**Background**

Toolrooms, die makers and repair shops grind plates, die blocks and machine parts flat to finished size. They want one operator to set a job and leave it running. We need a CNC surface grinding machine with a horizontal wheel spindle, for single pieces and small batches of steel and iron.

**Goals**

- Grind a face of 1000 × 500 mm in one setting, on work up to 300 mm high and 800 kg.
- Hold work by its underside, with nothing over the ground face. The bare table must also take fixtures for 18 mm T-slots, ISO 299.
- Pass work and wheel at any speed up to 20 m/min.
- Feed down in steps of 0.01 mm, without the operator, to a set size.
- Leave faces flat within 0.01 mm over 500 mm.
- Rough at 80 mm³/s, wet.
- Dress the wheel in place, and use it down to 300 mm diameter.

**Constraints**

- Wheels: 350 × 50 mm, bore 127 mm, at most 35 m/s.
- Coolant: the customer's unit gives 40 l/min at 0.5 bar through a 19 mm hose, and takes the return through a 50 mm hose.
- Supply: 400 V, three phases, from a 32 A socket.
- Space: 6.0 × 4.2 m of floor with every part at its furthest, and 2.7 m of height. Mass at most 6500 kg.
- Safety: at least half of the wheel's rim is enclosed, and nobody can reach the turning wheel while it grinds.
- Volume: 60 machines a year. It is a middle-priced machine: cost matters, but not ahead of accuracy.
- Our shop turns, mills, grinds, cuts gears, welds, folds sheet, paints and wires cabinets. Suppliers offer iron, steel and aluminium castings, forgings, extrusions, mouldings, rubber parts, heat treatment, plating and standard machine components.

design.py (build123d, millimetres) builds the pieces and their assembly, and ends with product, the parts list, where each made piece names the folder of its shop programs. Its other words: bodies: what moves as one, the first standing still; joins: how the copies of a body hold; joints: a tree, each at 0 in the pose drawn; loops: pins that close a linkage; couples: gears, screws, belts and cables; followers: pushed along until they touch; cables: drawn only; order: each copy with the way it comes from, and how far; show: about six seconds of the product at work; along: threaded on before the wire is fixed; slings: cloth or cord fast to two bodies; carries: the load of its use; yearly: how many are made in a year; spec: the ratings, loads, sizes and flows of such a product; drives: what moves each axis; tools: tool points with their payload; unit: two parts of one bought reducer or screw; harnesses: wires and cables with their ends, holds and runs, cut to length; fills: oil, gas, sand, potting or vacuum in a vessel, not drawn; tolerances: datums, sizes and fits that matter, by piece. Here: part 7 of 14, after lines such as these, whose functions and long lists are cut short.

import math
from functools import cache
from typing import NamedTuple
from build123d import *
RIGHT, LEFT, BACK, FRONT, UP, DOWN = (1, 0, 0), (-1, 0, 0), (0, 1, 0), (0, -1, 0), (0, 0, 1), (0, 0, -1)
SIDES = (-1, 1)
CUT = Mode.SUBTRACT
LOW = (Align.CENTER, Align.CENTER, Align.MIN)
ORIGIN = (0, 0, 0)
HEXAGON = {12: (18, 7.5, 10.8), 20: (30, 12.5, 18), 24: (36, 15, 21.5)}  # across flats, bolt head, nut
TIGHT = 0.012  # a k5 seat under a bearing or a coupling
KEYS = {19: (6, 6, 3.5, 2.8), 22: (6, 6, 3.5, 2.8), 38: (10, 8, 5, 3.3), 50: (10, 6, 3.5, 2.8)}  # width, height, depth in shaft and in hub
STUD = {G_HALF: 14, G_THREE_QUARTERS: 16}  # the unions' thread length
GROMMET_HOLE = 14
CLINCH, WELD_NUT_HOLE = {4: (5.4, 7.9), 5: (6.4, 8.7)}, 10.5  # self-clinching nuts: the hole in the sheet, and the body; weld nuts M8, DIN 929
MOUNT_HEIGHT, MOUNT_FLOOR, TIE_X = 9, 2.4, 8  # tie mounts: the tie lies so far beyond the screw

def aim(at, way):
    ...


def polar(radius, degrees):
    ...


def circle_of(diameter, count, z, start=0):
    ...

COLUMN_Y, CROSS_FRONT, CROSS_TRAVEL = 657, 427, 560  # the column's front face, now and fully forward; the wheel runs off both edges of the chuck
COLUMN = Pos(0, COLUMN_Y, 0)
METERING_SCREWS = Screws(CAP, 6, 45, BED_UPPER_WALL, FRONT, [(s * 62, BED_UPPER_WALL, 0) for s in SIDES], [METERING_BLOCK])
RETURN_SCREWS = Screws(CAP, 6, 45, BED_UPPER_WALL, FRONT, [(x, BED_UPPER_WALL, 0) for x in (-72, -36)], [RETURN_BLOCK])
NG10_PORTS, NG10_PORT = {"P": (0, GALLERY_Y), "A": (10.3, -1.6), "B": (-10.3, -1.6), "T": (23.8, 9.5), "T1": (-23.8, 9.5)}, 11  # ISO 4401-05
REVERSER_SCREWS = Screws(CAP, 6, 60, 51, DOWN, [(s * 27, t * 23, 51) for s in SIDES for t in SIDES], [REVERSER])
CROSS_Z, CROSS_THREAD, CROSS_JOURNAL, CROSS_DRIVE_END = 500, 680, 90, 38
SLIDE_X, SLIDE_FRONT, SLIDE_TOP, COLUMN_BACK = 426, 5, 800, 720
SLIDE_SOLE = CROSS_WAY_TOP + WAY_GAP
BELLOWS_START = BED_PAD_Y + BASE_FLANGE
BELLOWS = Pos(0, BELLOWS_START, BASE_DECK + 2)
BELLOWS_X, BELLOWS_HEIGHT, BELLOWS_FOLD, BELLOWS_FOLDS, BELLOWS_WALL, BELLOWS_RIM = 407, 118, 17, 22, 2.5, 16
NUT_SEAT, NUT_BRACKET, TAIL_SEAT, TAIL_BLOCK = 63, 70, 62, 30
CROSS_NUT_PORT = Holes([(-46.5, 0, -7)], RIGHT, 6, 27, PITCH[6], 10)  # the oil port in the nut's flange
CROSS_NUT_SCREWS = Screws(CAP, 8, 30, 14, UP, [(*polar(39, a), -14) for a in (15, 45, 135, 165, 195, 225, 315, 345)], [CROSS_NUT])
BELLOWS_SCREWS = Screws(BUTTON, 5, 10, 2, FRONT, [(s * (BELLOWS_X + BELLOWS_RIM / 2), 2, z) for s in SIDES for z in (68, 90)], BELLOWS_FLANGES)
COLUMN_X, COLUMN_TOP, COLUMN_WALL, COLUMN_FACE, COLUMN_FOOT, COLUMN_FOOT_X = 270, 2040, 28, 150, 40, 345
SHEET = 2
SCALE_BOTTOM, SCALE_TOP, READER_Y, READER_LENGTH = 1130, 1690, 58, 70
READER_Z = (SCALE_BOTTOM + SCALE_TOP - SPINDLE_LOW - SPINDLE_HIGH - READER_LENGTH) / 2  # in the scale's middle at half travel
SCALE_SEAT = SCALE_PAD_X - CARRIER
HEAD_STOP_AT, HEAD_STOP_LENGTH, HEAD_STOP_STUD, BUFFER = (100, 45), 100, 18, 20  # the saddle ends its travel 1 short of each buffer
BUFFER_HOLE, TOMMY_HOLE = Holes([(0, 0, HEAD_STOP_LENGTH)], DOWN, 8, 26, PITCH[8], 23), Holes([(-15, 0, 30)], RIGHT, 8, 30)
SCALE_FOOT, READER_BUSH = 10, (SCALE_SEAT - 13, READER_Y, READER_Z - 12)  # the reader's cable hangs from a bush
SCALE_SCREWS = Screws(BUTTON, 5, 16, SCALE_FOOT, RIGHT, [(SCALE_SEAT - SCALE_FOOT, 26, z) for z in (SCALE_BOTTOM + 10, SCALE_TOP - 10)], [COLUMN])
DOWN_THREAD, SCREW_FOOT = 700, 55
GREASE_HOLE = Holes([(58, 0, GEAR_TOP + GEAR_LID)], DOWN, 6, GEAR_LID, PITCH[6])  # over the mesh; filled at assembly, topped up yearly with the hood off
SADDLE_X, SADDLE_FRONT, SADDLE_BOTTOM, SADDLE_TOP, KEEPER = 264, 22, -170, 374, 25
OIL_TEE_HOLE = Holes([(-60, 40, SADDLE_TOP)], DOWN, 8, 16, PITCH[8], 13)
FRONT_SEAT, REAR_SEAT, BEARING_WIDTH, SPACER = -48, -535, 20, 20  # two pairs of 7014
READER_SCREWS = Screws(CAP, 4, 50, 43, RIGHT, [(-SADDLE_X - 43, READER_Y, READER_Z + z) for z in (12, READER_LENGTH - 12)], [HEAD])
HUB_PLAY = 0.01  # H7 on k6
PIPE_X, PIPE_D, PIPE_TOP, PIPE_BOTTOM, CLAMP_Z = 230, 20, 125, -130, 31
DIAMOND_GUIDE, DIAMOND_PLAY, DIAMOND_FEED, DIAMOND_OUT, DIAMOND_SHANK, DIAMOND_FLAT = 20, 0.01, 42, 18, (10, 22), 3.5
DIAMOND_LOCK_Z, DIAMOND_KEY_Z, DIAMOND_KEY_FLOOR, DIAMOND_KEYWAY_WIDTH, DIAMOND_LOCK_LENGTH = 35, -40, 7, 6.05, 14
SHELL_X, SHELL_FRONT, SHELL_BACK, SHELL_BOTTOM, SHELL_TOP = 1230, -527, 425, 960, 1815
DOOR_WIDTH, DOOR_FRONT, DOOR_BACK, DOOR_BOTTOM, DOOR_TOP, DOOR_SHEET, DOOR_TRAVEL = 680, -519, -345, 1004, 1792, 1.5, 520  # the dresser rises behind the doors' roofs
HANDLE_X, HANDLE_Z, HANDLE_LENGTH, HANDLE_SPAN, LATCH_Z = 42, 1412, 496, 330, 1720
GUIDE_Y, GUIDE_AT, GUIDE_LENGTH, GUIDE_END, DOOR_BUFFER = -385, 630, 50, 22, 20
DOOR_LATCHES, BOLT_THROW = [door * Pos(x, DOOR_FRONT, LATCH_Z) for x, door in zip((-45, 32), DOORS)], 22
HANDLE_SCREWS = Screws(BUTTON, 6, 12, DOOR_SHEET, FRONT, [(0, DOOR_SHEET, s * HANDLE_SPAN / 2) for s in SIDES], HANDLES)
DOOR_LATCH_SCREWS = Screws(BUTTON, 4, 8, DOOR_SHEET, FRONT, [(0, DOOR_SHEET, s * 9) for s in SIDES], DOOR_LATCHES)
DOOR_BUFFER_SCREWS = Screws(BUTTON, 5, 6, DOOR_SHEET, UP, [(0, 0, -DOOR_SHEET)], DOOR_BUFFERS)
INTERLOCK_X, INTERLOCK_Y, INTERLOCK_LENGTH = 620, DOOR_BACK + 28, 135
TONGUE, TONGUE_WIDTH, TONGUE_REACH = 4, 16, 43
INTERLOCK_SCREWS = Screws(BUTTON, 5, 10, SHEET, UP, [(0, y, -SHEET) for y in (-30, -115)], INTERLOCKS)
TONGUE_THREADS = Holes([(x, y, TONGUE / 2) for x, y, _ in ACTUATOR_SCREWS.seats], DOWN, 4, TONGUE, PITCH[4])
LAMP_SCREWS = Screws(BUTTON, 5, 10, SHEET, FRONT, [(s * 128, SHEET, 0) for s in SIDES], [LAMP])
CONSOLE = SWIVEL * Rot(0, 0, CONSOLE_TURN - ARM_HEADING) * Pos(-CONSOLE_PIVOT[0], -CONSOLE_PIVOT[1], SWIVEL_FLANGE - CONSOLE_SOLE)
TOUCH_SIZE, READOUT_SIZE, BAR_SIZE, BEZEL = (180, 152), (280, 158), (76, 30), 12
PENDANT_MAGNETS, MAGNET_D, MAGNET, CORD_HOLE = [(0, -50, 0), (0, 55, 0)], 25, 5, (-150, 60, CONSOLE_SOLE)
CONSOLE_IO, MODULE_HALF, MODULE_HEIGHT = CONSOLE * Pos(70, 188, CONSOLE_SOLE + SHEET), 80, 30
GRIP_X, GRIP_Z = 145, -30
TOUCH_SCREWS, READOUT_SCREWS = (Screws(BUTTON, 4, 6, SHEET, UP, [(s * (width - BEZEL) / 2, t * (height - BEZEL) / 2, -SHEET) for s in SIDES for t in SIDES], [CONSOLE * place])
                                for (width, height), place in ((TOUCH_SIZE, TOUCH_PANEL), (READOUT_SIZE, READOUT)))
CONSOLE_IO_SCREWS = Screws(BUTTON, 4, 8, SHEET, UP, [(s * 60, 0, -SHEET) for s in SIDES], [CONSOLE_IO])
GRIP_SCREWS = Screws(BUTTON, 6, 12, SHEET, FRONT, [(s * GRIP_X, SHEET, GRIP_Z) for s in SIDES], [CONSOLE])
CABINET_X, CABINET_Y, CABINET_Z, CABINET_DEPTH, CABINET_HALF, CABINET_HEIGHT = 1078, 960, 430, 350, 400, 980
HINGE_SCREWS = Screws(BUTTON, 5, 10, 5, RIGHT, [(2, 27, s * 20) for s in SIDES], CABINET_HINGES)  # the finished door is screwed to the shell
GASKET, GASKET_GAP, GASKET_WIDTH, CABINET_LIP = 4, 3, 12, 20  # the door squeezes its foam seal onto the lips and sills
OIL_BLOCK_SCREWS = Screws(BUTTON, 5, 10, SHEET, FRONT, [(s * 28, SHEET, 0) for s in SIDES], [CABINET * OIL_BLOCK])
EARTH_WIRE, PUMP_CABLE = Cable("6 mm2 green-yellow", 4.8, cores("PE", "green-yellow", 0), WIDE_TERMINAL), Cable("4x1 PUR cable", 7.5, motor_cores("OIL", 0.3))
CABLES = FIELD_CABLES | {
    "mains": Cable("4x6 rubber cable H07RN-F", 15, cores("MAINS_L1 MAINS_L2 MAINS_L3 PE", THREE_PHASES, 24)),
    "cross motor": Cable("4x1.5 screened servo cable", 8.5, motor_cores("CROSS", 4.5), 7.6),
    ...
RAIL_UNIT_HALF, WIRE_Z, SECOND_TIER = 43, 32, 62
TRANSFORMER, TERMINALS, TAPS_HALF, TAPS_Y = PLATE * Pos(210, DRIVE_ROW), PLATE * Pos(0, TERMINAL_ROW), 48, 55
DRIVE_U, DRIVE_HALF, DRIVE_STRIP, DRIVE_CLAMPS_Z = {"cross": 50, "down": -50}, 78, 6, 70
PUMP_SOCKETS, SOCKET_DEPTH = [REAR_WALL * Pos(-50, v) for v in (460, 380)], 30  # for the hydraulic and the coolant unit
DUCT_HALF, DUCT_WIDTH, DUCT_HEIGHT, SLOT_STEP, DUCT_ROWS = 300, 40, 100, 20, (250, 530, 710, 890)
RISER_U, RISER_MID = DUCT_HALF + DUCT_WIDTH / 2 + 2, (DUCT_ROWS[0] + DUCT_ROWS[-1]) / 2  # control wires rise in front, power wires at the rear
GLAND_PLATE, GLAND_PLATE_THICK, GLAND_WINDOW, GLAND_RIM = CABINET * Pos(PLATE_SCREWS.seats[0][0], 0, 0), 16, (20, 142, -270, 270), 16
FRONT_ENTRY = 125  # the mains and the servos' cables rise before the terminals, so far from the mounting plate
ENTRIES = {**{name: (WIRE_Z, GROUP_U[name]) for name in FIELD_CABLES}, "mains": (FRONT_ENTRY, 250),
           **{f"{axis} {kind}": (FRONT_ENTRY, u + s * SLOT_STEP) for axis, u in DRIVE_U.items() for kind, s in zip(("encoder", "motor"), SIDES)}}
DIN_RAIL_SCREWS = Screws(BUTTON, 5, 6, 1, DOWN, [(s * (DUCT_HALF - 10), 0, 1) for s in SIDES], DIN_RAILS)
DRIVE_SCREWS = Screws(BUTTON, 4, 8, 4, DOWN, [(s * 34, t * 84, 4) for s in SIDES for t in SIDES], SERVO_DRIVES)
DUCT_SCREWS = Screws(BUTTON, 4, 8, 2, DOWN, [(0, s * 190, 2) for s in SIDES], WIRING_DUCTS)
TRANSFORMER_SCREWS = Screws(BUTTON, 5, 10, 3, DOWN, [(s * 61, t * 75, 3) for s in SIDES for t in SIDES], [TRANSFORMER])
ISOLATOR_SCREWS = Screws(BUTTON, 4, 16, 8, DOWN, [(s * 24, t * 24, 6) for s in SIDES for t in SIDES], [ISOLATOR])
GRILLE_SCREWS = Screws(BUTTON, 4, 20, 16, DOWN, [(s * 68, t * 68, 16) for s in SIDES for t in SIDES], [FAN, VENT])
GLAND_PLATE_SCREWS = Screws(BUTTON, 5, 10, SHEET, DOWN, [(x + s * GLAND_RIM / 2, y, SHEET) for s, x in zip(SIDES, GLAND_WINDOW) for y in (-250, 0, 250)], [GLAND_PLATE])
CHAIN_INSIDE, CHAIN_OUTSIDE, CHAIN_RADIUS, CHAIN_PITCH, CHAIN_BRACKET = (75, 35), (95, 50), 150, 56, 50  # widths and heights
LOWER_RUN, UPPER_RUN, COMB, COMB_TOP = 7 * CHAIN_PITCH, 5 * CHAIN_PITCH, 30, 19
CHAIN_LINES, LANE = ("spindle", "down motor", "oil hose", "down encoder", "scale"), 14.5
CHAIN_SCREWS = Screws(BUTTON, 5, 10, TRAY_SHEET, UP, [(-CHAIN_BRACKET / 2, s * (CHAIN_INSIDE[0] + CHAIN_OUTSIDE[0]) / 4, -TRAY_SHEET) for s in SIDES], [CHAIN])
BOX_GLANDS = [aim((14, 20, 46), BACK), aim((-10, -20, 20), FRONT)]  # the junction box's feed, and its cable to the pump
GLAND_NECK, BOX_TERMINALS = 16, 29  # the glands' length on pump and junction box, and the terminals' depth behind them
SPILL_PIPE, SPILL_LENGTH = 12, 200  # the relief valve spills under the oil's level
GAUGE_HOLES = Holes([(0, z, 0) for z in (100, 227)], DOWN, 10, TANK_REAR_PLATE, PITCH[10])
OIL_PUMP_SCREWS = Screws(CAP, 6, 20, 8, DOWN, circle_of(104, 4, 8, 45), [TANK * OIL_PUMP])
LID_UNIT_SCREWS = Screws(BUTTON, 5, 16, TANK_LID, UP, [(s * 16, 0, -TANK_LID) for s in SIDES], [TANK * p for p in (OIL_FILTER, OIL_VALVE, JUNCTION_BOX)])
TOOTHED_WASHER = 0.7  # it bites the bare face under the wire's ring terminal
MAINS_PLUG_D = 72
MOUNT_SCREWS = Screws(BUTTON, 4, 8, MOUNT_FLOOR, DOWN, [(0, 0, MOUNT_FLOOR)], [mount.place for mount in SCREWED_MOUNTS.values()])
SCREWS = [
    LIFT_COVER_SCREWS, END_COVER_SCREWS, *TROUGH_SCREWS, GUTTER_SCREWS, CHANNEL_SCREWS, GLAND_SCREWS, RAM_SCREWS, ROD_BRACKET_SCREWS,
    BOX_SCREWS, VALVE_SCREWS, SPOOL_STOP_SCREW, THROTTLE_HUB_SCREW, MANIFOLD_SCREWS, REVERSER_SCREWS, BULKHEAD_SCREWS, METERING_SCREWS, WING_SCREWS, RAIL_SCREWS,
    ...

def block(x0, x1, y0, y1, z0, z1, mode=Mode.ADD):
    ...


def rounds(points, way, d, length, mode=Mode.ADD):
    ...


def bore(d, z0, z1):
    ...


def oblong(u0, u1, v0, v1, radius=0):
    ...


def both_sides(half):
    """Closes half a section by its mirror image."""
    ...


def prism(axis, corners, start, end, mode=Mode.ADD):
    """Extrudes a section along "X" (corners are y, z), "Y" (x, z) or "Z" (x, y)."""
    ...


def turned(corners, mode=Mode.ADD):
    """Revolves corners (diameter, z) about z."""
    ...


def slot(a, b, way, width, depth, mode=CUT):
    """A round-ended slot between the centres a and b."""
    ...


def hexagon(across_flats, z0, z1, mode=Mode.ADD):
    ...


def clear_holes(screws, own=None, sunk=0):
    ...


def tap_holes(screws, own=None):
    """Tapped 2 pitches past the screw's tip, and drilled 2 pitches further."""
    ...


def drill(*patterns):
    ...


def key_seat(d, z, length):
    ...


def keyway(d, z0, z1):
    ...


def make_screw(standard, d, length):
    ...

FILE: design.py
def fitted(name):
    return [frame * aim(seat, -Vector(s.way)) * make_screw(s.standard, s.d, s.length) for s in SCREWS if s.name == name for frame in s.frames for seat in s.seats]


def make_clinch_nut(d):
    shank, body = CLINCH[d]
    with BuildPart() as nut:
        turned([(d, -0.9), (shank, -0.9), (shank, 0), (body, 0), (body, 2), (d, 2)])
    return nut.part


def make_weld_nut():
    with BuildPart() as nut:
        hexagon(14, 0, 6.5)
        rounds([ORIGIN], DOWN, WELD_NUT_HOLE - 0.1, 0.9)
        bore(8, -0.9, 6.5)
    return nut.part


def make_toothed_washer():
    with BuildPart() as washer:
        turned(oblong(6.4, 11, 0, TOOTHED_WASHER))
        with PolarLocations(5.5, 12):
            Box(2, 0.8, 2 * TOOTHED_WASHER, mode=CUT)
    return washer.part


def make_nut(d):
    with BuildPart() as nut:
        hexagon(HEXAGON[d][0], 0, HEXAGON[d][2])
        bore(d, 0, HEXAGON[d][2])
    return nut.part


def make_dowel(d, length):
    with BuildPart() as dowel:
        Cylinder(d / 2, length, align=LOW)
        chamfer(dowel.edges().filter_by(GeomType.CIRCLE), 0.5)
    return dowel.part


def make_key(d, length):
    width, height, depth, _ = KEYS[d]
    with BuildPart() as key:
        slot((0, d / 2 - depth, (width - length) / 2), (0, d / 2 - depth, (length - width) / 2), BACK, width, height, Mode.ADD)
    return key.part


def make_ring(inside, outside, width):
    with BuildPart() as ring:
        turned(oblong(inside, outside, 0, width))
    return ring.part


def make_lip_seal(inside, outside, width):
    """Its lips stand 0.4 proud of the groove."""
    with BuildPart() as seal:
        turned([(inside - 0.8, 0), (outside + 0.8, 0), (outside + 0.8, width / 2), (outside, width), (inside, width), (inside - 0.8, width / 2)])
    return seal.part


BEARING_7014, BEARING_7210, BEARING_7205 = (70, 110, 20, 11.6, 20), (50, 90, 20, 11.6, 15), (25, 52, 15, 7.8, 12)  # bore, outside, width, ball, balls


def make_outer_ring(inside, outside, width, ball, count):
    """Of an angular contact bearing; its back lies on z = 0."""
    mean = (inside + outside) / 2
    with BuildPart() as ring:
        turned([(mean + 0.4 * ball, 0), (outside, 0), (outside, width), (mean + 0.94 * ball, width), (mean + 0.94 * ball, width / 2), (mean + 0.4 * ball, width / 2)])
        chamfer(ring.edges().filter_by(GeomType.CIRCLE).group_by(SortBy.RADIUS)[-1], 1)
        with Locations((0, 0, width / 2)):
            Torus(mean / 2, 0.52 * ball, mode=CUT)
    return ring.part


def make_inner_ring(inside, outside, width, ball, count):
    mean = (inside + outside) / 2
    with BuildPart() as ring:
        turned(oblong(inside, mean - 0.6 * ball, 0, width))
        chamfer(ring.edges().filter_by(GeomType.CIRCLE).group_by(SortBy.RADIUS)[0], 1)
        with Locations((0, 0, width / 2)), PolarLocations(mean / 2, count, 7):
            Sphere(ball / 2)
    return ring.part


BEARING_6206, CIRCLIP_GROOVE = (30, 62, 16, 9.5, 9), 28.6


def make_tail_bearing_outer():
    inside, outside, width, ball, _ = BEARING_6206
    mean = (inside + outside) / 2
    with BuildPart() as ring:
        turned(oblong(mean + 0.6 * ball, outside, 0, width))
        with Locations((0, 0, width / 2)):
            Torus(mean / 2, 0.505 * ball, mode=CUT)
    return ring.part


def back_to_back(frame, z, spacer):
    return [frame * Pos(0, 0, z + BEARING_WIDTH) * Rot(180, 0, 0), frame * Pos(0, 0, z + BEARING_WIDTH + spacer)]


def make_lock_nut(d, outside, face, width):
    with BuildPart() as nut:
        turned([(d, 0), (face, 0), (outside, 3), (outside, width), (d, width)])
        with PolarLocations(outside / 2, 4):
            block(-3, 1, -3.5, 3.5, 0, width, CUT)
    return nut.part


def jaws(outside, start, z0, z1, mode):
    with PolarLocations(0, 4, start):
        prism("Z", [polar(5, -11), polar(outside, -11), polar(outside, 11), polar(5, 11)], z0, z1, mode)


def make_coupling_hub(size, d, screws):
    """The shaft ends on z = 0, and the jaws stand above it."""
    outside, hub, gap, eye = size
    with BuildPart() as half:
        jaws(outside, 22.5, 0, gap - 2, Mode.ADD)
        turned(oblong(eye + 2, outside, 0, gap), Mode.INTERSECT)
        turned(oblong(d + TIGHT + HUB_PLAY, outside, -hub, 0))
        keyway(d, -hub, 0)
        rounds([(0, d / 2, -hub / 2)], BACK, screws.d, outside / 2, CUT)
    return half.part


def make_coupling_spider(size):
    outside, _, gap, eye = size
    with BuildPart() as spider:
        turned(oblong(eye, outside - 1, 2, gap - 2))
        for start in (22.5, 67.5):
            jaws(outside, start, 0, gap, CUT)
        turned(oblong(eye - 5, eye + 1.5, 2, gap - 2))
    return spider.part


SERVO_80, SERVO_130 = (80, 90, 6.6, 70, 3, 8, 19, 35, 150), (130, 145, 9, 110, 6, 12, 22, 55, 156)
SERVO_SOCKETS, SERVO_SOCKET = (0.5, 0.72), 12  # angled sockets for encoder and power: their share of the motor's length, and their half width


def make_servo_case(square, circle, hole, spigot, spigot_height, flange, d, shaft, length):
    half = square / 2
    with BuildPart() as case:
        prism("Z", oblong(-half, half, -half, half, 0.07 * square), -0.78 * length, 0)
        with PolarLocations(circle / 2, 4, 45):
            block(-1.1 * hole, 30, -40, 40, -length, -flange, CUT)
            bore(hole, -flange, 0)
        rounds([ORIGIN], DOWN, 0.75 * square, length)
        rounds([ORIGIN], UP, spigot, spigot_height)
        with Locations(*[(0, 0, -share * length) for share in SERVO_SOCKETS]):
            block(-SERVO_SOCKET, SERVO_SOCKET, 0, half + 2.5 * SERVO_SOCKET, -SERVO_SOCKET, SERVO_SOCKET)
        bore(d + 0.1, -0.7 * length, spigot_height)
    return case.part


def make_servo_shaft(square, circle, hole, spigot, spigot_height, flange, d, shaft, length):
    with BuildPart() as rotor:
        rounds([(0, 0, -0.7 * length)], UP, d + TIGHT, 0.7 * length + shaft)
        add(Pos(0, 0, shaft - 15) * make_key(d, 25))
    return rotor.part


def make_ball_nut(d, body, length, flange, thickness, flats, screws):
    """Its flange seats on z = 0."""
    with BuildPart() as nut:
        turned([(d + 0.1, -thickness), (flange, -thickness), (flange, 0), (body - 0.03, 0), (body - 0.03, length - thickness), (d + 0.1, length - thickness)])
        block(-flange, flange, -flats / 2, flats / 2, -length, length, Mode.INTERSECT)
        rounds([(x, y, 0) for x, y, _ in screws.seats], DOWN, 9, thickness, CUT)
    return nut.part


def make_cross_nut():
    with BuildPart() as nut:
        add(make_ball_nut(40, NUT_SEAT, 55, 93, 14, 70, CROSS_NUT_SCREWS))
        drill(CROSS_NUT_PORT)
    return nut.part


def make_cross_screw():
    end = -CROSS_JOURNAL - CROSS_DRIVE_END
    with BuildPart() as screw:
        turned([(0, end), (22 + TIGHT, end), (22 + TIGHT, -CROSS_JOURNAL), (30, -CROSS_JOURNAL), (30, 0), (40, 0), (40, CROSS_THREAD), (30 + TIGHT, CROSS_THREAD),
                (30 + TIGHT, CROSS_THREAD + 21), (0, CROSS_THREAD + 21)])
        key_seat(22, end + 15, 25)
        turned(oblong(CIRCLIP_GROOVE, 32, CROSS_THREAD + BEARING_6206[2], CROSS_THREAD + BEARING_6206[2] + 1.6), CUT)  # DIN 471
    return screw.part


def make_circlip():
    with BuildPart() as clip:
        rounds([(0, -0.8, 0)], UP, 34.6, 1.5)
        rounds([(s * 3.8, 16.6, 0) for s in SIDES], UP, 5.4, 1.5)
        rounds([(s * 3.8, 16.8, 0) for s in SIDES], UP, 2, 1.5, CUT)
        bore(CIRCLIP_GROOVE, 0, 1.5)
        block(-1.2, 1.2, 0, 22, 0, 1.5, CUT)
    return clip.part


def make_down_screw():
    with BuildPart() as screw:
        turned([(0, -45), (24.98, -45), (24.98, 0), (32, 0), (32, DOWN_THREAD - 2), (28, DOWN_THREAD), (0, DOWN_THREAD)])
        rounds([(0, -15, -22)], BACK, 10, 30, CUT)
    return screw.part


def make_bellows():
    """One concertina over both cross ways and the screw's well."""
    length = COLUMN_Y + SLIDE_FRONT - BELLOWS_START - 2 * SHEET
    step, rim, sole = length / BELLOWS_FOLDS / 2, BELLOWS_X + BELLOWS_RIM, SLIDE_SOLE + 3 - BELLOWS.position.Z
    mouth_x, mouth_z = BELLOWS_X - BELLOWS_FOLD - 4, BELLOWS_HEIGHT - BELLOWS_FOLD - 4
    with BuildPart() as bellows:
        for k in range(2 * BELLOWS_FOLDS + 1):
            half, top = BELLOWS_X - k % 2 * BELLOWS_FOLD, BELLOWS_HEIGHT - k % 2 * BELLOWS_FOLD
            with BuildSketch(Plane.XZ.offset(-SHEET - k * step)):
                Polygon(*both_sides([(half - BELLOWS_WALL, top - BELLOWS_WALL), (half - BELLOWS_WALL, 0), (half, 0), (half, top)]), align=None)
        loft(ruled=True)
        for y in (0, SHEET + length):  # flanges
            prism("Y", both_sides([(mouth_x, mouth_z), (mouth_x, sole), (rim, sole, 3), (rim, BELLOWS_HEIGHT + 2, 3)]), y, y + SHEET)
        block(-mouth_x, mouth_x, 0, SHEET, sole, mouth_z)  # the front one is closed
        clear_holes(BELLOWS_SCREWS, BELLOWS)
    return bellows.part


def make_scale():
    with BuildPart() as scale:
        block(-25, 0, 8, 44, SCALE_BOTTOM + 20, SCALE_TOP - 20)
        block(-SCALE_FOOT, 0, 8, 44, SCALE_BOTTOM, SCALE_TOP)
        for s in (SCALE_BOTTOM, SCALE_TOP - 20):
            block(-25, 0, 8, 14, s, s + 20)
        clear_holes(SCALE_SCREWS, COLUMN * Pos(SCALE_SEAT, 0, 0))
    return scale.part


def make_scale_reader():
    with BuildPart() as reader:
        block(-SADDLE_X - READER_SCREWS.grip, -COLUMN_X - 3, 45, READER_Y + 12, READER_Z, READER_Z + READER_LENGTH)
        block(-COLUMN_X - 3, -SADDLE_X, READER_Y - 5, READER_Y + 5, READER_Z, READER_Z + READER_LENGTH)
        rounds([READER_BUSH], UP, 11, READER_Z - READER_BUSH[2])
        clear_holes(READER_SCREWS)
    return reader.part


def make_ball_knob(d):
    """Tapped M10 from z = 0."""
    with BuildPart() as knob:
        with Locations((0, 0, 0.42 * d)):
            Sphere(d / 2)
        split(bisect_by=Plane.XY)
        bore(10, 0, 17)
    return knob.part


def make_thumb_screw(d, neck, length):
    """M8; its shoulder lies on z = 0."""
    with BuildPart() as screw:
        turned([(0, -length), (8, -length), (8, 0), (16, 0), (16, neck), (d, neck, 1), (d, neck + 14, 4), (0, neck + 14)])
        with PolarLocations(d / 2 + 2, 8):
            bore(8, neck, neck + 14)
    return screw.part


def make_diamond_lock():
    """M6; its brass pad lies on z = 0."""
    with BuildPart() as screw:
        turned([(0, 0), (4, 0), (4, 1.5), (6, 1.5), (6, DIAMOND_LOCK_LENGTH), (18, DIAMOND_LOCK_LENGTH, 1), (18, DIAMOND_LOCK_LENGTH + 10, 2), (0, DIAMOND_LOCK_LENGTH + 10)])
        with PolarLocations(10, 12):
            bore(3, DIAMOND_LOCK_LENGTH, DIAMOND_LOCK_LENGTH + 10)
    return screw.part


def make_shoulder_screw():
    with BuildPart() as screw:
        turned([(0, -46), (10, -46), (10, -30), (11.98, -30), (11.98, 0), (18, 0), (18, 9), (0, 9)])
        hexagon(6, 4, 9, CUT)
    return screw.part


def make_diamond():
    shank, length = DIAMOND_SHANK[0] - 0.02, DIAMOND_OUT + DIAMOND_SHANK[1]
    with BuildPart() as nib:
        turned([(0, 0), (1, 0), (shank, 6), (shank, length - 1), (shank - 0.5, length), (0, length)])
        block(-shank, shank, DIAMOND_FLAT, shank, DIAMOND_OUT + 4, length - 5, CUT)  # for the set screw
    return nib.part


HINGE_OPENING = 120


def make_hinge_frame_leaf(width=28):
    with BuildPart() as leaf:
        Cylinder(6, 60)
        block(2, 7, 0, width, -30, 30)
        block(-10, 10, -10, 20, -12.1, 12.1, CUT)
        Cylinder(3, 60)
    return leaf.part


def make_cabinet_hinge():
    blank = make_hinge_frame_leaf(34)
    with BuildPart() as leaf:
        add(blank)
        clear_holes(HINGE_SCREWS)
    return leaf.part


def make_hinge_door_leaf():
    with BuildPart() as leaf:
        Cylinder(6, 24)
        block(0, 24, 2, 7, -12, 12)
        with Locations(Rot(0, 0, HINGE_OPENING)):  # the nose that stops it against the frame
            block(2, 7, 0, 17, -12, 12)
        bore(6.1, -12, 12)
    return leaf.part


def make_latch_housing():
    with BuildPart() as housing:
        turned([(9.1, -15.9), (16, -15.9), (16, 0), (29, 0), (29, 12, 3), (18, 12), (18, 3), (9.1, 3)])
    return housing.part


def make_thin_nut(d, across_flats, low=-4, high=0):
    with BuildPart() as nut:
        hexagon(across_flats, low, high)
        bore(d, low, high)
    return nut.part


def make_o_ring(inside, cord):
    with BuildPart() as ring:
        Torus((inside + cord) / 2, cord / 2)
    return ring.part


def make_latch_insert():
    """Only a key reaches its square in the housing's cup."""
    with BuildPart() as insert:
        turned([(0, -19), (9, -19), (9, 3.1), (16, 3.1), (16, 5), (0, 5)])
        block(-4, 4, -4, 4, 5, 12)
    return insert.part


def make_latch_cam():
    with BuildPart() as cam:
        prism("Z", oblong(-8, 24, -8, 8, 4), -19, -16)
        for s in SIDES:  # ramps draw the door in
            prism("X", [(s * 2, -16), (s * 8, -16), (s * 8, -18)], 10, 24, CUT)
        bore(9, -19, -16)
    return cam.part


def make_tap_body():
    with BuildPart() as body:
        hexagon(27, -28, 28)
        Cylinder(16, 26)
        rounds([ORIGIN], FRONT, 16, 22)
        bore(12, -28, 28)
        for s in SIDES:
            rounds([(0, 0, s * 28)], (0, 0, -s), PIPE_D, 14, CUT)
        rounds([(0, 11, 0)], FRONT, 14.1, 33, CUT)
    return body.part


def make_tap_handle():
    with BuildPart() as handle:
        rounds([(0, 10.9, 0)], FRONT, 14, 37)
        prism("Y", oblong(-9, 62, -8, 8, 6), -28, -22.1)
        rounds([(-8, 0, 0)], RIGHT, 10, 16, CUT)
    return handle.part


def make_hose_elbow():
    with BuildPart() as elbow:
        rounds([ORIGIN], DOWN, PIPE_D, 14)
        rounds([ORIGIN], UP, 27, 58)
        fillet(elbow.edges().sort_by(Axis.Z)[-1], 9)
        rounds([(0, 0, 42)], BACK, 20, 55)
        bore(13, -14, 50)
        rounds([(0, 0, 42)], BACK, 12, 55, CUT)
    return elbow.part


def make_fitting(d, across_flats, length, passage):
    """A hose fitting or cable gland; its thread points to -z."""
    stud = STUD.get(d, 9)
    with BuildPart() as fitting:
        hexagon(across_flats, 0, 6)
        turned([(passage, -stud), (d, -stud), (d, 0), (across_flats - 1, 0), (across_flats - 1, length, 3), (passage, length)])
        bore(passage, 0, 6)
    return fitting.part


def make_plug(d=10, length=8, head=14, height=3, key=5):
    with BuildPart() as plug:
        turned([(0, -length), (d, -length), (d, 0), (head, 0), (head, height - 0.5), (head - 1, height), (0, height)])
        hexagon(key, height - 5, height, CUT)
    return plug.part


def make_grommet(panel, passage):
    """Its tapered inner lip is pushed through the hole."""
    with BuildPart() as grommet:
        turned([(passage, 2), (18, 2, 1), (18, 0), (GROMMET_HOLE, 0), (GROMMET_HOLE, -panel), (GROMMET_HOLE + 2, -panel), (GROMMET_HOLE - 1, -panel - 2), (passage, -panel - 2)])
    return grommet.part


GAUGE_BODY = 18


def make_cabinet_gasket():
    with BuildPart() as gasket:
        for inset, mode in ((CABINET_LIP - 3 - GASKET_WIDTH, Mode.ADD), (CABINET_LIP - 3, CUT)):
            block(-GASKET, 0, inset - CABINET_HALF, CABINET_HALF - inset, inset, CABINET_HEIGHT - inset, mode)
    return gasket.part


def make_tie_mount():
    """The cables run along x."""
    with BuildPart() as saddle:
        prism("Z", oblong(-6, TIE_X + 5, -7, 7, 2), 0, MOUNT_HEIGHT)
        block(TIE_X - 2.6, TIE_X + 2.6, -7, 7, 4, 6.5, CUT)  # the tie passes under the saddle
        clear_holes(MOUNT_SCREWS, sunk=MOUNT_HEIGHT - MOUNT_FLOOR)
    return saddle.part


def make_gland_plate():
    with BuildPart() as plate:
        prism("Z", oblong(*[edge + s * GLAND_RIM for edge, s in zip(GLAND_WINDOW, 2 * SIDES)], 6), -GLAND_PLATE_THICK, 0)
        for name, at in ENTRIES.items():
            rounds([(*at, 0)], DOWN, CABLES[name].d + 0.2, GLAND_PLATE_THICK, CUT)
        tap_holes(GLAND_PLATE_SCREWS)
    return plate.part


def make_pump_socket():
    with BuildPart() as socket:
        turned([(0, -SOCKET_DEPTH), (18, -SOCKET_DEPTH), (18, -9), (20, -9), (20, 0), (30, 0), (30, 5), (26, 5), (26, 24, 1), (0, 24)])
        rounds(circle_of(12, 4, 24, 45), DOWN, 4.5, 16, CUT)
    return socket.part


def chain_band(width, height, mode):
    """A band along the links' middle line, from bracket to bracket."""
    middle, low, high = CHAIN_OUTSIDE[1] / 2 + CHAIN_RADIUS, CHAIN_RADIUS - height / 2, CHAIN_RADIUS + height / 2
    with BuildSketch(Plane.XZ.offset(-width / 2), mode=Mode.PRIVATE) as band:
        with Locations((LOWER_RUN, middle)):
            Circle(high)
            Circle(low, mode=CUT)
            Rectangle(high, 2 * high, align=(Align.MAX, Align.CENTER), mode=CUT)
        for s, run in zip(SIDES, (LOWER_RUN, UPPER_RUN)):
            with Locations((LOWER_RUN, middle + s * CHAIN_RADIUS)):
                Rectangle(run + CHAIN_BRACKET, height, align=(Align.MAX, Align.CENTER))
    add(extrude(band.sketch, width, dir=FRONT, mode=Mode.PRIVATE), mode=mode)


def make_drag_chain():
    (inside, _), (outside, height) = CHAIN_INSIDE, CHAIN_OUTSIDE
    bend, links = Pos(LOWER_RUN, 0, height / 2 + CHAIN_RADIUS), round(math.pi * CHAIN_RADIUS / CHAIN_PITCH)
    middles = [bend * Rot(0, 180 * (k + 0.5) / links, 0) * Pos(0, 0, CHAIN_RADIUS) for k in range(links)]
    middles += [bend * Pos(-x, 0, s * CHAIN_RADIUS) for s, run in zip(SIDES, (LOWER_RUN, UPPER_RUN)) for x in range(CHAIN_PITCH // 2, run, CHAIN_PITCH)]
    with BuildPart() as chain:
        chain_band(*CHAIN_OUTSIDE, Mode.ADD)
        chain_band(*CHAIN_INSIDE, CUT)
        with Locations(*middles):  # windows between the cross bars
            Box(CHAIN_PITCH / 2, inside, 1.2 * height, mode=CUT)
        block(-CHAIN_BRACKET - COMB, -CHAIN_BRACKET, -outside / 2, outside / 2, 0, COMB_TOP)
        with Locations((-CHAIN_BRACKET - COMB / 2, 0, 0)), GridLocations(0, LANE, 1, len(CHAIN_LINES) + 1):  # the comb's slots for ties
            block(-4, 4, -2, 2, 0, COMB_TOP, CUT)
        tap_holes(CHAIN_SCREWS)
    return chain.part


def make_mains_plug():
    """IEC 60309, 32 A, 3P + N + E; the cable enters at z = 0."""
    with BuildPart() as plug:
        turned([(0, 0), (34, 0), (40, 8), (40, 30), (58, 60), (62, 105), (MAINS_PLUG_D, 105), (MAINS_PLUG_D, 125), (63, 125), (63, 171), (57, 171), (57, 127), (0, 127)])
        rounds(circle_of(30, 5, 127), UP, 6, 42)
    return plug.part


def make_level_gauge():
    with BuildPart() as gauge:
        slot(*GAUGE_HOLES.mouths, UP, 31, GAUGE_BODY, Mode.ADD)
        fillet(gauge.edges().group_by(Axis.Z)[-1], 4)
        rounds(GAUGE_HOLES.mouths, UP, 10.4, GAUGE_BODY, CUT)
    return gauge.part


def make_gauge_bolt():
    with BuildPart() as bolt:
        hexagon(17, 0, 6)
        turned([(0, 0), (10, 0), (10, -32), (5, -32), (5, -6), (0, -6)])
        rounds([(0, -5, -9)], BACK, 3, 10, CUT)
    return bolt.part


def make_door_handle():
    with BuildPart() as handle:
        rounds([(0, -42, -HANDLE_LENGTH / 2)], UP, 25, HANDLE_LENGTH)
        chamfer(handle.edges().filter_by(GeomType.CIRCLE), 1.5)
        rounds([(0, 0, s * HANDLE_SPAN / 2) for s in SIDES], FRONT, 16, 42)
        tap_holes(HANDLE_SCREWS)
    return handle.part


BOLT_D, BOLT_Y, BOLT_PIN_X = 9, -14, -3


def make_door_catch():
    with BuildPart() as catch:
        prism("Y", oblong(-27, 27, -18, 18, 5), -3, 0)
        prism("X", oblong(-20, 0, -14, 14, 4), -8, 27)
        rounds([(-8, BOLT_Y, 0)], RIGHT, BOLT_D + 0.1, 35, CUT)
        slot((BOLT_PIN_X, BOLT_Y, 0), (BOLT_PIN_X + BOLT_THROW, BOLT_Y, 0), FRONT, 5.1, 6)
        tap_holes(DOOR_LATCH_SCREWS)
    return catch.part


def make_door_bolt():
    with BuildPart() as bolt:
        rounds([(-24, BOLT_Y, 0)], RIGHT, BOLT_D, 65)
        chamfer(bolt.edges().filter_by(GeomType.CIRCLE), 1.5)
        with Locations(aim((BOLT_PIN_X, BOLT_Y, 0), FRONT)):
            turned([(0, 0), (5, 0), (5, 9), (10, 9), (10, 17, 2), (0, 17)])
    return bolt.part


def make_bolt_keeper():
    with BuildPart() as keeper:
        prism("Y", oblong(-29, 12, -18, 18, 5), -3, 0)
        prism("X", oblong(-22, 0, -14, 14, 4), -29, 8)
        rounds([(-29, BOLT_Y, 0)], RIGHT, BOLT_D + 2, 20, CUT)
        tap_holes(DOOR_LATCH_SCREWS)
    return keeper.part


def make_door_buffer():
    with BuildPart() as buffer:
        turned([(0, 0), (DOOR_BUFFER, 0), (DOOR_BUFFER, DOOR_BUFFER, 2), (0, DOOR_BUFFER)])
        tap_holes(DOOR_BUFFER_SCREWS)
    return buffer.part


def make_work_lamp():
    with BuildPart() as lamp:
        rounds([(-120, -22, 0)], RIGHT, 38, 240)
        for s in SIDES:
            prism("X", oblong(-42, 0, -20, 20, 8), s * 128 - 12, s * 128 + 12)
        tap_holes(LAMP_SCREWS)
    return lamp.part


def make_console_grip():
    with BuildPart() as grip:
        rounds([(-GRIP_X, -45, 0)], RIGHT, 32, 2 * GRIP_X)
        for s in SIDES:
            prism("X", [(0, -15), (0, 15), (-63, 19, 17), (-63, -19, 17)], s * GRIP_X - 13, s * GRIP_X + 13)
        tap_holes(GRIP_SCREWS, CONSOLE * Pos(0, 0, GRIP_Z))
    return grip.part


TOUCH_SCREEN, READOUT_SCREEN, BAR_SCREEN = (-68, 68, -50, 50), (-125, 32, -25, 65), (-28, 28, -5, 5)
DISPLAY_FRONT = 8


def make_panel_unit(size, screen, screws, keys=()):
    """A display that is screwed into its cut-out from behind."""
    x, y, front, inset = size[0] / 2, size[1] / 2, DISPLAY_FRONT, BEZEL + 0.3
    with BuildPart() as unit:
        prism("Z", oblong(-x, x, -y, y, 5), 0, front)
        chamfer(unit.edges().group_by(Axis.Z)[-1], front / 4)
        block(inset - x, x - inset, inset - y, y - inset, -38, 0)
        tap_holes(screws)
        block(*screen, front - 1.5, front, CUT)
        if keys:
            with Locations(*[(u, v, front) for u, v in keys]):
                Box(14, 12, 3)
    return unit.part


def make_readout():
    keys = [(-114 + 22 * k, v) for k in range(7) for v in (-42, -60)] + [(54 + 20 * k, 56 - 21 * j) for k in range(4) for j in range(6)]
    return make_panel_unit(READOUT_SIZE, READOUT_SCREEN, READOUT_SCREWS, keys)


def make_screen(screen):
    with BuildPart() as glass:
        block(*screen, DISPLAY_FRONT - 1.5, DISPLAY_FRONT - 0.3)
    return glass.part


def make_legend_disc():
    return make_ring(30, 62, 0.8)


def make_potentiometer():
    with BuildPart() as pot:
        turned([(0, -18), (24, -18), (24, -SHEET), (10, -SHEET), (10, 7), (6, 7), (6, 17), (0, 17)])
        block(1.5, 3, -3, 3, 8, 17, CUT)
    return pot.part


def make_dial_knob():
    with BuildPart() as knob:
        turned([(19.5, 1), (23, 1), (22, 8), (18, 20, 2), (0, 20), (0, 17), (5.98, 17), (5.98, 8), (19.5, 7.5)])
        block(1.5, 4, -3, 3, 8, 17)
    return knob.part


def make_pendant_box():
    with BuildPart() as box:
        prism("Z", both_sides([(30, -85, 12), (32, -10, 30), (40, 10, 30), (40, 85, 12)]), 0, 38)
        fillet(box.edges().group_by(Axis.Z)[-1], 4)
        rounds([(s * 18, 68, 38) for s in SIDES], UP, 16, 12)
        rounds([(0, -85, 19)], FRONT, 20, 45)
        rounds([(0, 85, 19)], BACK, 18, 24)
        rounds([(0, 22, 38)], DOWN, 8.1, 20, CUT)
        rounds(PENDANT_MAGNETS, UP, MAGNET_D + 0.2, MAGNET, CUT)
    return box.part


def make_pendant_magnet():
    with BuildPart() as magnet:
        Cylinder(MAGNET_D / 2, MAGNET, align=LOW)
    return magnet.part


def make_pendant_wheel():
    with BuildPart() as wheel:
        turned([(0, -20), (8, -20), (8, 0.2), (62, 0.2), (58, 9), (46, 10), (44, 22, 2), (0, 22)])
        rounds([(14, 0, 22)], UP, 8, 12)
    return wheel.part


def make_power_lamp():
    with BuildPart() as lamp:
        turned([(0, -40), (22, -40), (22, 0), (30, 0), (30, 10), (26, 10), (24, 38, 9), (0, 38)])
    return lamp.part


def make_mode_switch():
    with BuildPart() as switch:
        turned([(0, -45), (20, -45), (20, -14), (22, -14), (22, 0), (29, 0), (29, 8, 2), (18, 8), (18, 14), (0, 14)])
        block(-1, 1, -4, 4, 4, 14, CUT)
    return switch.part


PUMP_BOX, PUMP_PAD, PUMP_ENTRY, PUMP_TERMINALS = oblong(-26, 26, 25, 80, 5), 42, (64, 0, 80), 40


def make_oil_pump():
    with BuildPart() as pump:
        prism("Z", oblong(-46, 46, -46, 46, 10), 0, OIL_PUMP_SCREWS.grip)
        turned([(0, -240), (20, -240), (20, -70), (60, -70), (60, 0), (76, 0), (76, 95), (0, 95)])
        with PolarLocations(38, 16, 11.25):
            block(-1, 3, -1.5, 1.5, 20, 82)
        prism("X", PUMP_BOX, 25, PUMP_PAD)
        block(PUMP_PAD, PUMP_ENTRY[0] + 8, -16, 16, 30, PUMP_TERMINALS)  # terminal board
        clear_holes(OIL_PUMP_SCREWS)
        add(oil_pump_cowl())
        add(oil_pump_box())
    return pump.part


def oil_pump_cowl():
    with BuildPart() as cowl:
        turned([(76, 84), (84, 84), (92, 110), (92, 155, 6), (0, 155), (0, 153), (88, 153), (88, 110), (76, 95)])
        with PolarLocations(28, 10):
            bore(12, 150, 155)
    return cowl.part


def oil_pump_box():
    with BuildPart() as box:
        prism("X", PUMP_BOX, PUMP_PAD, 88)
        prism("X", oblong(-23, 23, 28, 77, 2), PUMP_PAD, 85, CUT)
        rounds([PUMP_ENTRY], UP, 16, GLAND_NECK)
        rounds([Vector(PUMP_ENTRY) - (0, 0, 3)], UP, PUMP_CABLE.d + 0.2, GLAND_NECK + 3, CUT)
    return box.part


def make_oil_filter():
    with BuildPart() as oil_filter:
        turned([(0, 0), (50, 0), (50, 95), (58, 95), (58, 122, 4), (16, 122), (16, 140), (0, 140)])
        tap_holes(LID_UNIT_SCREWS)
    return oil_filter.part


def make_relief_valve():
    with BuildPart() as valve:
        prism("Z", oblong(-28, 28, -22, 22, 3), 0, 36)
        rounds([(0, 0, 36)], UP, 14, 14)
        rounds([(0, -14, 66)], BACK, 42, 26)  # gauge
        rounds([(28, 0, 20)], RIGHT, 20, 30)
        turned(oblong(SPILL_PIPE - 3, SPILL_PIPE, -SPILL_LENGTH, 0))
        tap_holes(LID_UNIT_SCREWS)
    return valve.part

def make_junction_box():
    with BuildPart() as box:
        prism("Y", oblong(-33, 33, 0, 70, 4), -20, 20)
        block(-30, 30, -17, 17, 14, 67, CUT)
        with Locations(*BOX_GLANDS):
            rounds([ORIGIN], UP, 26, GLAND_NECK)
            bore(PUMP_CABLE.d + 0.2, -3, GLAND_NECK)
            block(-6, 6, -14, 14, -38, -BOX_TERMINALS)  # each cable's terminals lie opposite its gland, and are bridged to the other's
        tap_holes(LID_UNIT_SCREWS)
    return box.part


def make_oil_distributor():
    with BuildPart() as distributor:
        prism("Y", oblong(-43, 43, -13, 13, 2), -46, 0)
        rounds([(x, -24, -13) for x in (15, 33)], DOWN, 12, 18)
        tap_holes(OIL_BLOCK_SCREWS)
    return distributor.part


def make_sight_bowl():
    with BuildPart() as bowl:
        turned([(0, 0), (40, 0), (40, -68, 8), (18, -68), (18, -112), (0, -112)])
    return bowl.part


VALVE_RING, VALVE_RING_RECESS, REVERSER_HALF, REVERSER_HEIGHT, SOLENOID_PLUG = (12.42, 1.78), 1.35, 46, 68, (83, 69.5, 34)


def make_reversing_valve():
    solenoid = valve_solenoid()
    with BuildPart() as valve:
        prism("Z", oblong(-REVERSER_HALF, REVERSER_HALF, -35, 35, 3), 0, REVERSER_HEIGHT)
        rounds([(*port, 0) for port in NG10_PORTS.values()], UP, NG10_PORT, 20, CUT)
        rounds([(*port, 0) for port in NG10_PORTS.values()], UP, 16, VALVE_RING_RECESS, CUT)
        clear_holes(REVERSER_SCREWS, sunk=REVERSER_HEIGHT - REVERSER_SCREWS.grip)
        with Locations(*[Pos(0, 0, REVERSER_HEIGHT / 2) * Rot(0, angle, 0) for angle in (180, 0)]):
            add(solenoid)
    return valve.part


def valve_solenoid():
    """The coil is turned so that its plug points up."""
    x, top, _ = SOLENOID_PLUG
    with BuildPart() as solenoid:
        rounds([(REVERSER_HALF, 0, 0)], RIGHT, 63, 73)
        rounds([(REVERSER_HALF, 0, 0)], RIGHT, 45, 102)
        prism("Y", oblong(x - 15, x + 15, -15, 15, 3), 0, top)  # plug
    return solenoid.part


METER_X, DRAIN_INLET_X = [-49 + 14 * k for k in range(8)], (-72, -52, -32)
TEE_WAYS, TEE_PITCH, TEE_HEIGHT, TEE_NIPPLE = 6, 14, 24, 8
TEE_OUTLETS = [(TEE_PITCH * (k - (TEE_WAYS - 1) / 2), 0, TEE_HEIGHT + TEE_NIPPLE) for k in range(TEE_WAYS)]


def make_oil_tee():
    with BuildPart() as tee:
        Box(TEE_PITCH * TEE_WAYS, 20, TEE_HEIGHT, align=LOW)
        rounds(TEE_OUTLETS, DOWN, 12, TEE_NIPPLE)
        rounds([ORIGIN], DOWN, OIL_TEE_HOLE.d, 10)
    return tee.part


def make_head_buffer():
    with BuildPart() as buffer:
        turned([(0, -20), (BUFFER_HOLE.d, -20), (BUFFER_HOLE.d, 0), (30, 0), (30, BUFFER, 3), (0, BUFFER)])
    return buffer.part


def make_grease_nipple():
    with BuildPart() as nipple:
        turned([(2.5, -5.5), (GREASE_HOLE.d, -5.5), (GREASE_HOLE.d, 3), (4.9, 4.4), (4.9, 5.8), (6.5, 6.8), (6.5, 7.9), (3.2, 10.5), (0, 10.5), (0, 3), (2.5, 3)])
        hexagon(7, 0, 3)
    return nipple.part


def make_wiring_duct():
    """Hooked fingers keep the wires in; two are broken out on each side, where other ducts meet it."""
    half = DUCT_WIDTH / 2
    with BuildPart() as channel:
        prism("Y", both_sides([(half, 0), (half, DUCT_HEIGHT)]), -DUCT_HALF, DUCT_HALF)
        prism("Y", both_sides([(half - 2, DUCT_SCREWS.grip), (half - 2, DUCT_HEIGHT - 2), (7, DUCT_HEIGHT - 2), (7, DUCT_HEIGHT)]), -DUCT_HALF, DUCT_HALF, CUT)
        with GridLocations(0, SLOT_STEP, 1, 2 * DUCT_HALF // SLOT_STEP):
            block(-half, half, -6, 6, 15, DUCT_HEIGHT, CUT)
        with Locations(*[(0, row - RISER_MID, 0) for row in DUCT_ROWS[1:3]]):
            block(-half, half, -SLOT_STEP / 2, SLOT_STEP / 2, 15, DUCT_HEIGHT, CUT)
        clear_holes(DUCT_SCREWS)
    return channel.part


def make_metering_block():
    with BuildPart() as meter:
        prism("Y", oblong(-72, 72, -14, 14, 2), -24, 0)
        rounds([(x, -24, 0) for x in METER_X], FRONT, 12, 22)
        tap_holes(METERING_SCREWS)
    return meter.part


def make_return_block():
    with BuildPart() as collector:
        prism("Y", oblong(-84, 24, -22, 22, 2), -44, 0)
        rounds([(0, -22, 22)], UP, 25, 25)
        rounds([ORIGIN], BACK, 25, 55)
        rounds([(x, -44, 0) for x in DRAIN_INLET_X], FRONT, 15, 16)
        rounds([(0, -22, 0)], UP, 19, 47, CUT)
        rounds([(0, -34, 0)], BACK, 20, 89, CUT)
        tap_holes(RETURN_SCREWS)
    return collector.part


def make_door_switch():
    """The tongue enters its head from either side, and a spring locks it there until the solenoid lets go."""
    slit = SHELL_TOP - SHEET - DOOR_TOP
    with BuildPart() as switch:
        prism("Z", oblong(-20, 20, -INTERLOCK_LENGTH, 20, 3), 0, 40)
        block(-20, 20, -TONGUE_WIDTH / 2 - 1.5, TONGUE_WIDTH / 2 + 1.5, slit - TONGUE - 1.5, slit + 1.5, CUT)
        tap_holes(INTERLOCK_SCREWS)
    return switch.part


def make_door_actuator():
    near, far = (TONGUE_REACH + s * TONGUE_WIDTH / 2 for s in SIDES)
    with BuildPart() as tongue:
        prism("Z", [(-18, -9, 3), (32, -9, 3), (32, far, 3), (-26, far, 4), (-26, near, 4), (8, near, 2), (8, 9, 2), (-18, 9, 3)], -TONGUE / 2, TONGUE / 2)
        block(-20, -12, near + 4, far - 4, -TONGUE, TONGUE, CUT)
        drill(TONGUE_THREADS)
    return tongue.part


def make_console_module():
    with BuildPart() as module:
        prism("X", both_sides([(35, 0), (35, 18), (20, 18), (20, MODULE_HEIGHT, 3)]), -MODULE_HALF, MODULE_HALF)
        tap_holes(CONSOLE_IO_SCREWS)
    return module.part


def make_hat_rail():
    with BuildPart() as rail:
        prism("X", both_sides([(13.5, 0), (13.5, 6.5), (17.5, 6.5), (17.5, 7.5), (12.5, 7.5), (12.5, 1)]), -DUCT_HALF, DUCT_HALF)  # EN 60715, 35 x 7.5
        clear_holes(DIN_RAIL_SCREWS)
    return rail.part


def make_rail_unit(device, toggle=False):
    """A device that clips on the rail, with rows of screw terminals above and below."""
    width, depth, shoulder = device.width, device.depth, 0.7 * device.depth + 7.5
    with BuildPart() as unit:
        prism("X", both_sides([(17.6, 7.5), (17.6, 6.4), (16.9, 6.4), (17.6, 2), (RAIL_UNIT_HALF, 2), (RAIL_UNIT_HALF, shoulder), (23, shoulder), (23, depth + 7.5, 2)]), -width / 2, width / 2)
        rounds([(x, math.copysign(37 if z == WIRE_Z else 28, y), shoulder) for x, y, z in device.clamps.values()], DOWN, device.screw, 5, CUT)
        if toggle:
            block(4 - width / 2, width / 2 - 4, 2, 9, depth, depth + 16)
    return unit.part


def make_servo_drive():
    with BuildPart() as drive:
        block(-40, 40, -90, 90, 0, DRIVE_SCREWS.grip)
        prism("X", oblong(-DRIVE_HALF, DRIVE_HALF, 0, 180, 4), -40, 40)
        with Locations(*[(10 * k, 0, 0) for k in range(-3, 4)]):  # heat sink
            block(-3, 3, -DRIVE_HALF, DRIVE_HALF, 8, 50, CUT)
        with GridLocations(SLOT_STEP, 0, 3, 1):  # above: terminals for command, 24 V and mains
            block(-6, 6, DRIVE_HALF, DRIVE_HALF + DRIVE_STRIP, DRIVE_CLAMPS_Z - 17, DRIVE_CLAMPS_Z + 17)
        with GridLocations(2 * SLOT_STEP, 0, 2, 1):  # below: the encoder's socket and the motor's terminals
            block(-7, 7, -DRIVE_HALF - DRIVE_STRIP, -DRIVE_HALF, FRONT_ENTRY - 26, FRONT_ENTRY + 26)
        clear_holes(DRIVE_SCREWS)
    return drive.part


def make_transformer():
    with BuildPart() as transformer:
        prism("Z", oblong(-75, 75, -85, 85, 5), 0, TRANSFORMER_SCREWS.grip)
        block(-75, 75, -32, 32, 0, 128)
        prism("Z", oblong(-48, 48, -60, 60, 18), 28, 103)
        block(-TAPS_HALF, TAPS_HALF, 20, TAPS_Y, 100, 140)  # terminals
        clear_holes(TRANSFORMER_SCREWS)
    return transformer.part


def make_isolator():
    with BuildPart() as body:
        prism("Z", oblong(-29, 29, -29, 29, 3), -52, -SHEET)
        bore(8.1, -20, -SHEET)
        tap_holes(ISOLATOR_SCREWS)
    return body.part


def make_isolator_plate():
    with BuildPart() as plate:
        prism("Z", oblong(-32, 32, -32, 32, 5), 0, 6)
        bore(8.1, 0, 6)
        clear_holes(ISOLATOR_SCREWS)
    return plate.part


def make_isolator_knob():
    with BuildPart() as knob:
        turned([(0, -20), (8, -20), (8, 6.1), (44, 6.1), (42, 14), (0, 14)])
        prism("Z", oblong(-6, 6, -21, 21, 4), 14, 32)
    return knob.part


def make_grille(depth):
    with BuildPart() as grille:
        prism("Z", oblong(-74, 74, -74, 74, 5), 0, GRILLE_SCREWS.grip)
        block(-61.5, 61.5, -61.5, 61.5, -depth, 0)
        bore(115, -depth, 6)
        with Locations(*[(0, 14 * k, 0) for k in range(-4, 5)]):  # louvres
            prism("X", [(-7, 16), (1, 16), (7, 6), (-1, 6)], -58, 58, CUT)
        clear_holes(GRILLE_SCREWS)
    return grille.part


def make_cabinet_fan():
    with BuildPart() as fan:
        add(make_grille(75))
        rounds([(0, 0, -75)], UP, 50, 36)
        with PolarLocations(0, 5):
            prism("X", [(-14, -70), (-11, -70), (14, -44), (11, -44)], 0, 55)
        block(-60, 60, -4, 4, -75, -72)
    return fan.part


def make_t_nut():
    with BuildPart() as nut:
        prism("X", both_sides([(14, -28), (14, -18), (8.8, -18), (8.8, -8)]), -14, 14)
        bore(16, -28, -8)
    return nut.part


IEC_MOTOR_P = 300  # flange diameter
IEC_MOTOR_LA = 14  # flange thickness
IEC_MOTOR_BOLTS = 265  # bolt circle M, four holes at 45 degrees
IEC_MOTOR_HOLE = 15  # thread of the holes in B14, clear hole in B5
IEC_MOTOR_N = 230  # spigot diameter j6
IEC_MOTOR_T = 4  # spigot height
IEC_MOTOR_NECK = 230  # diameter behind the flange
IEC_MOTOR_D = 38  # shaft diameter
IEC_MOTOR_E = 80  # shaft length from the flange's face
IEC_MOTOR_F = 10  # key width
IEC_MOTOR_GA = 41  # shaft's underside to the key's top
IEC_MOTOR_KEY = 70  # key length
IEC_MOTOR_TAP = 12  # centre thread in the shaft's end
IEC_MOTOR_AC = 258  # housing diameter over the fins
IEC_MOTOR_LB = 425  # length behind the flange's face
IEC_MOTOR_AD = 188  # axis to the top of the terminal box
IEC_MOTOR_BOX = 120  # terminal box width and length
MOTOR_SOCKET_HEIGHT = 12
MOTOR_SOCKET = Plane((15, IEC_MOTOR_AD + MOTOR_SOCKET_HEIGHT, -160), RIGHT, BACK).location


def make_iec_motor_housing():
    front, back = -0.19 * IEC_MOTOR_AC - IEC_MOTOR_LA, -IEC_MOTOR_LB + 0.4 * IEC_MOTOR_AC  # the finned part
    with BuildPart() as housing:
        with BuildSketch(Plane.XY.offset(front)):
            Circle(IEC_MOTOR_AC * 0.44)
            with PolarLocations(IEC_MOTOR_AC * 0.45, 36):
                Rectangle(IEC_MOTOR_AC * 0.1, IEC_MOTOR_AC * 0.018)
            Circle(IEC_MOTOR_AC / 2, mode=Mode.INTERSECT)
        extrude(amount=back - front)
        with Locations((0, 0, front)):
            Cylinder(IEC_MOTOR_AC * 0.48, IEC_MOTOR_AC * 0.12, align=(Align.CENTER, Align.CENTER, Align.MAX))  # front shield
            Cylinder(IEC_MOTOR_NECK / 2, -front, align=(Align.CENTER, Align.CENTER, Align.MIN))
        with Locations((0, 0, -IEC_MOTOR_LA / 2)):
            Cylinder(IEC_MOTOR_P / 2, IEC_MOTOR_LA)
        with Locations((0, 0, IEC_MOTOR_T / 2)):
            Cylinder(IEC_MOTOR_N / 2, IEC_MOTOR_T)
        with PolarLocations(IEC_MOTOR_BOLTS / 2, 4, 45):
            Cylinder(IEC_MOTOR_HOLE / 2, 2 * IEC_MOTOR_LA, mode=Mode.SUBTRACT)
        with Locations((0, IEC_MOTOR_AD - 1, front - IEC_MOTOR_BOX * 0.62)):
            Box(IEC_MOTOR_BOX, IEC_MOTOR_AD - IEC_MOTOR_AC * 0.4, IEC_MOTOR_BOX, align=(Align.CENTER, Align.MAX, Align.CENTER))  # terminal box
        with Locations((0, IEC_MOTOR_AD - 4, front - IEC_MOTOR_BOX * 0.62)):
            Box(IEC_MOTOR_BOX + 4, 8, IEC_MOTOR_BOX + 4)  # its lid
            with GridLocations(IEC_MOTOR_BOX - 10, 0.1, 2, 1):
                with Locations((0, 4, IEC_MOTOR_BOX / 2 - 5), (0, 4, 5 - IEC_MOTOR_BOX / 2)):
                    Box(6, 2, 6, mode=Mode.SUBTRACT)  # screws, sunk
        with Locations(Location((IEC_MOTOR_BOX / 2, (IEC_MOTOR_AD + IEC_MOTOR_AC / 2) / 2 - 4, front - IEC_MOTOR_BOX * 0.62), (0, 90, 0))):
            Cylinder(IEC_MOTOR_AD * 0.08, 6)  # cable entry, plugged
        Cylinder(IEC_MOTOR_D / 2 + 0.1, 3 * IEC_MOTOR_LB, mode=Mode.SUBTRACT)
    return housing.part
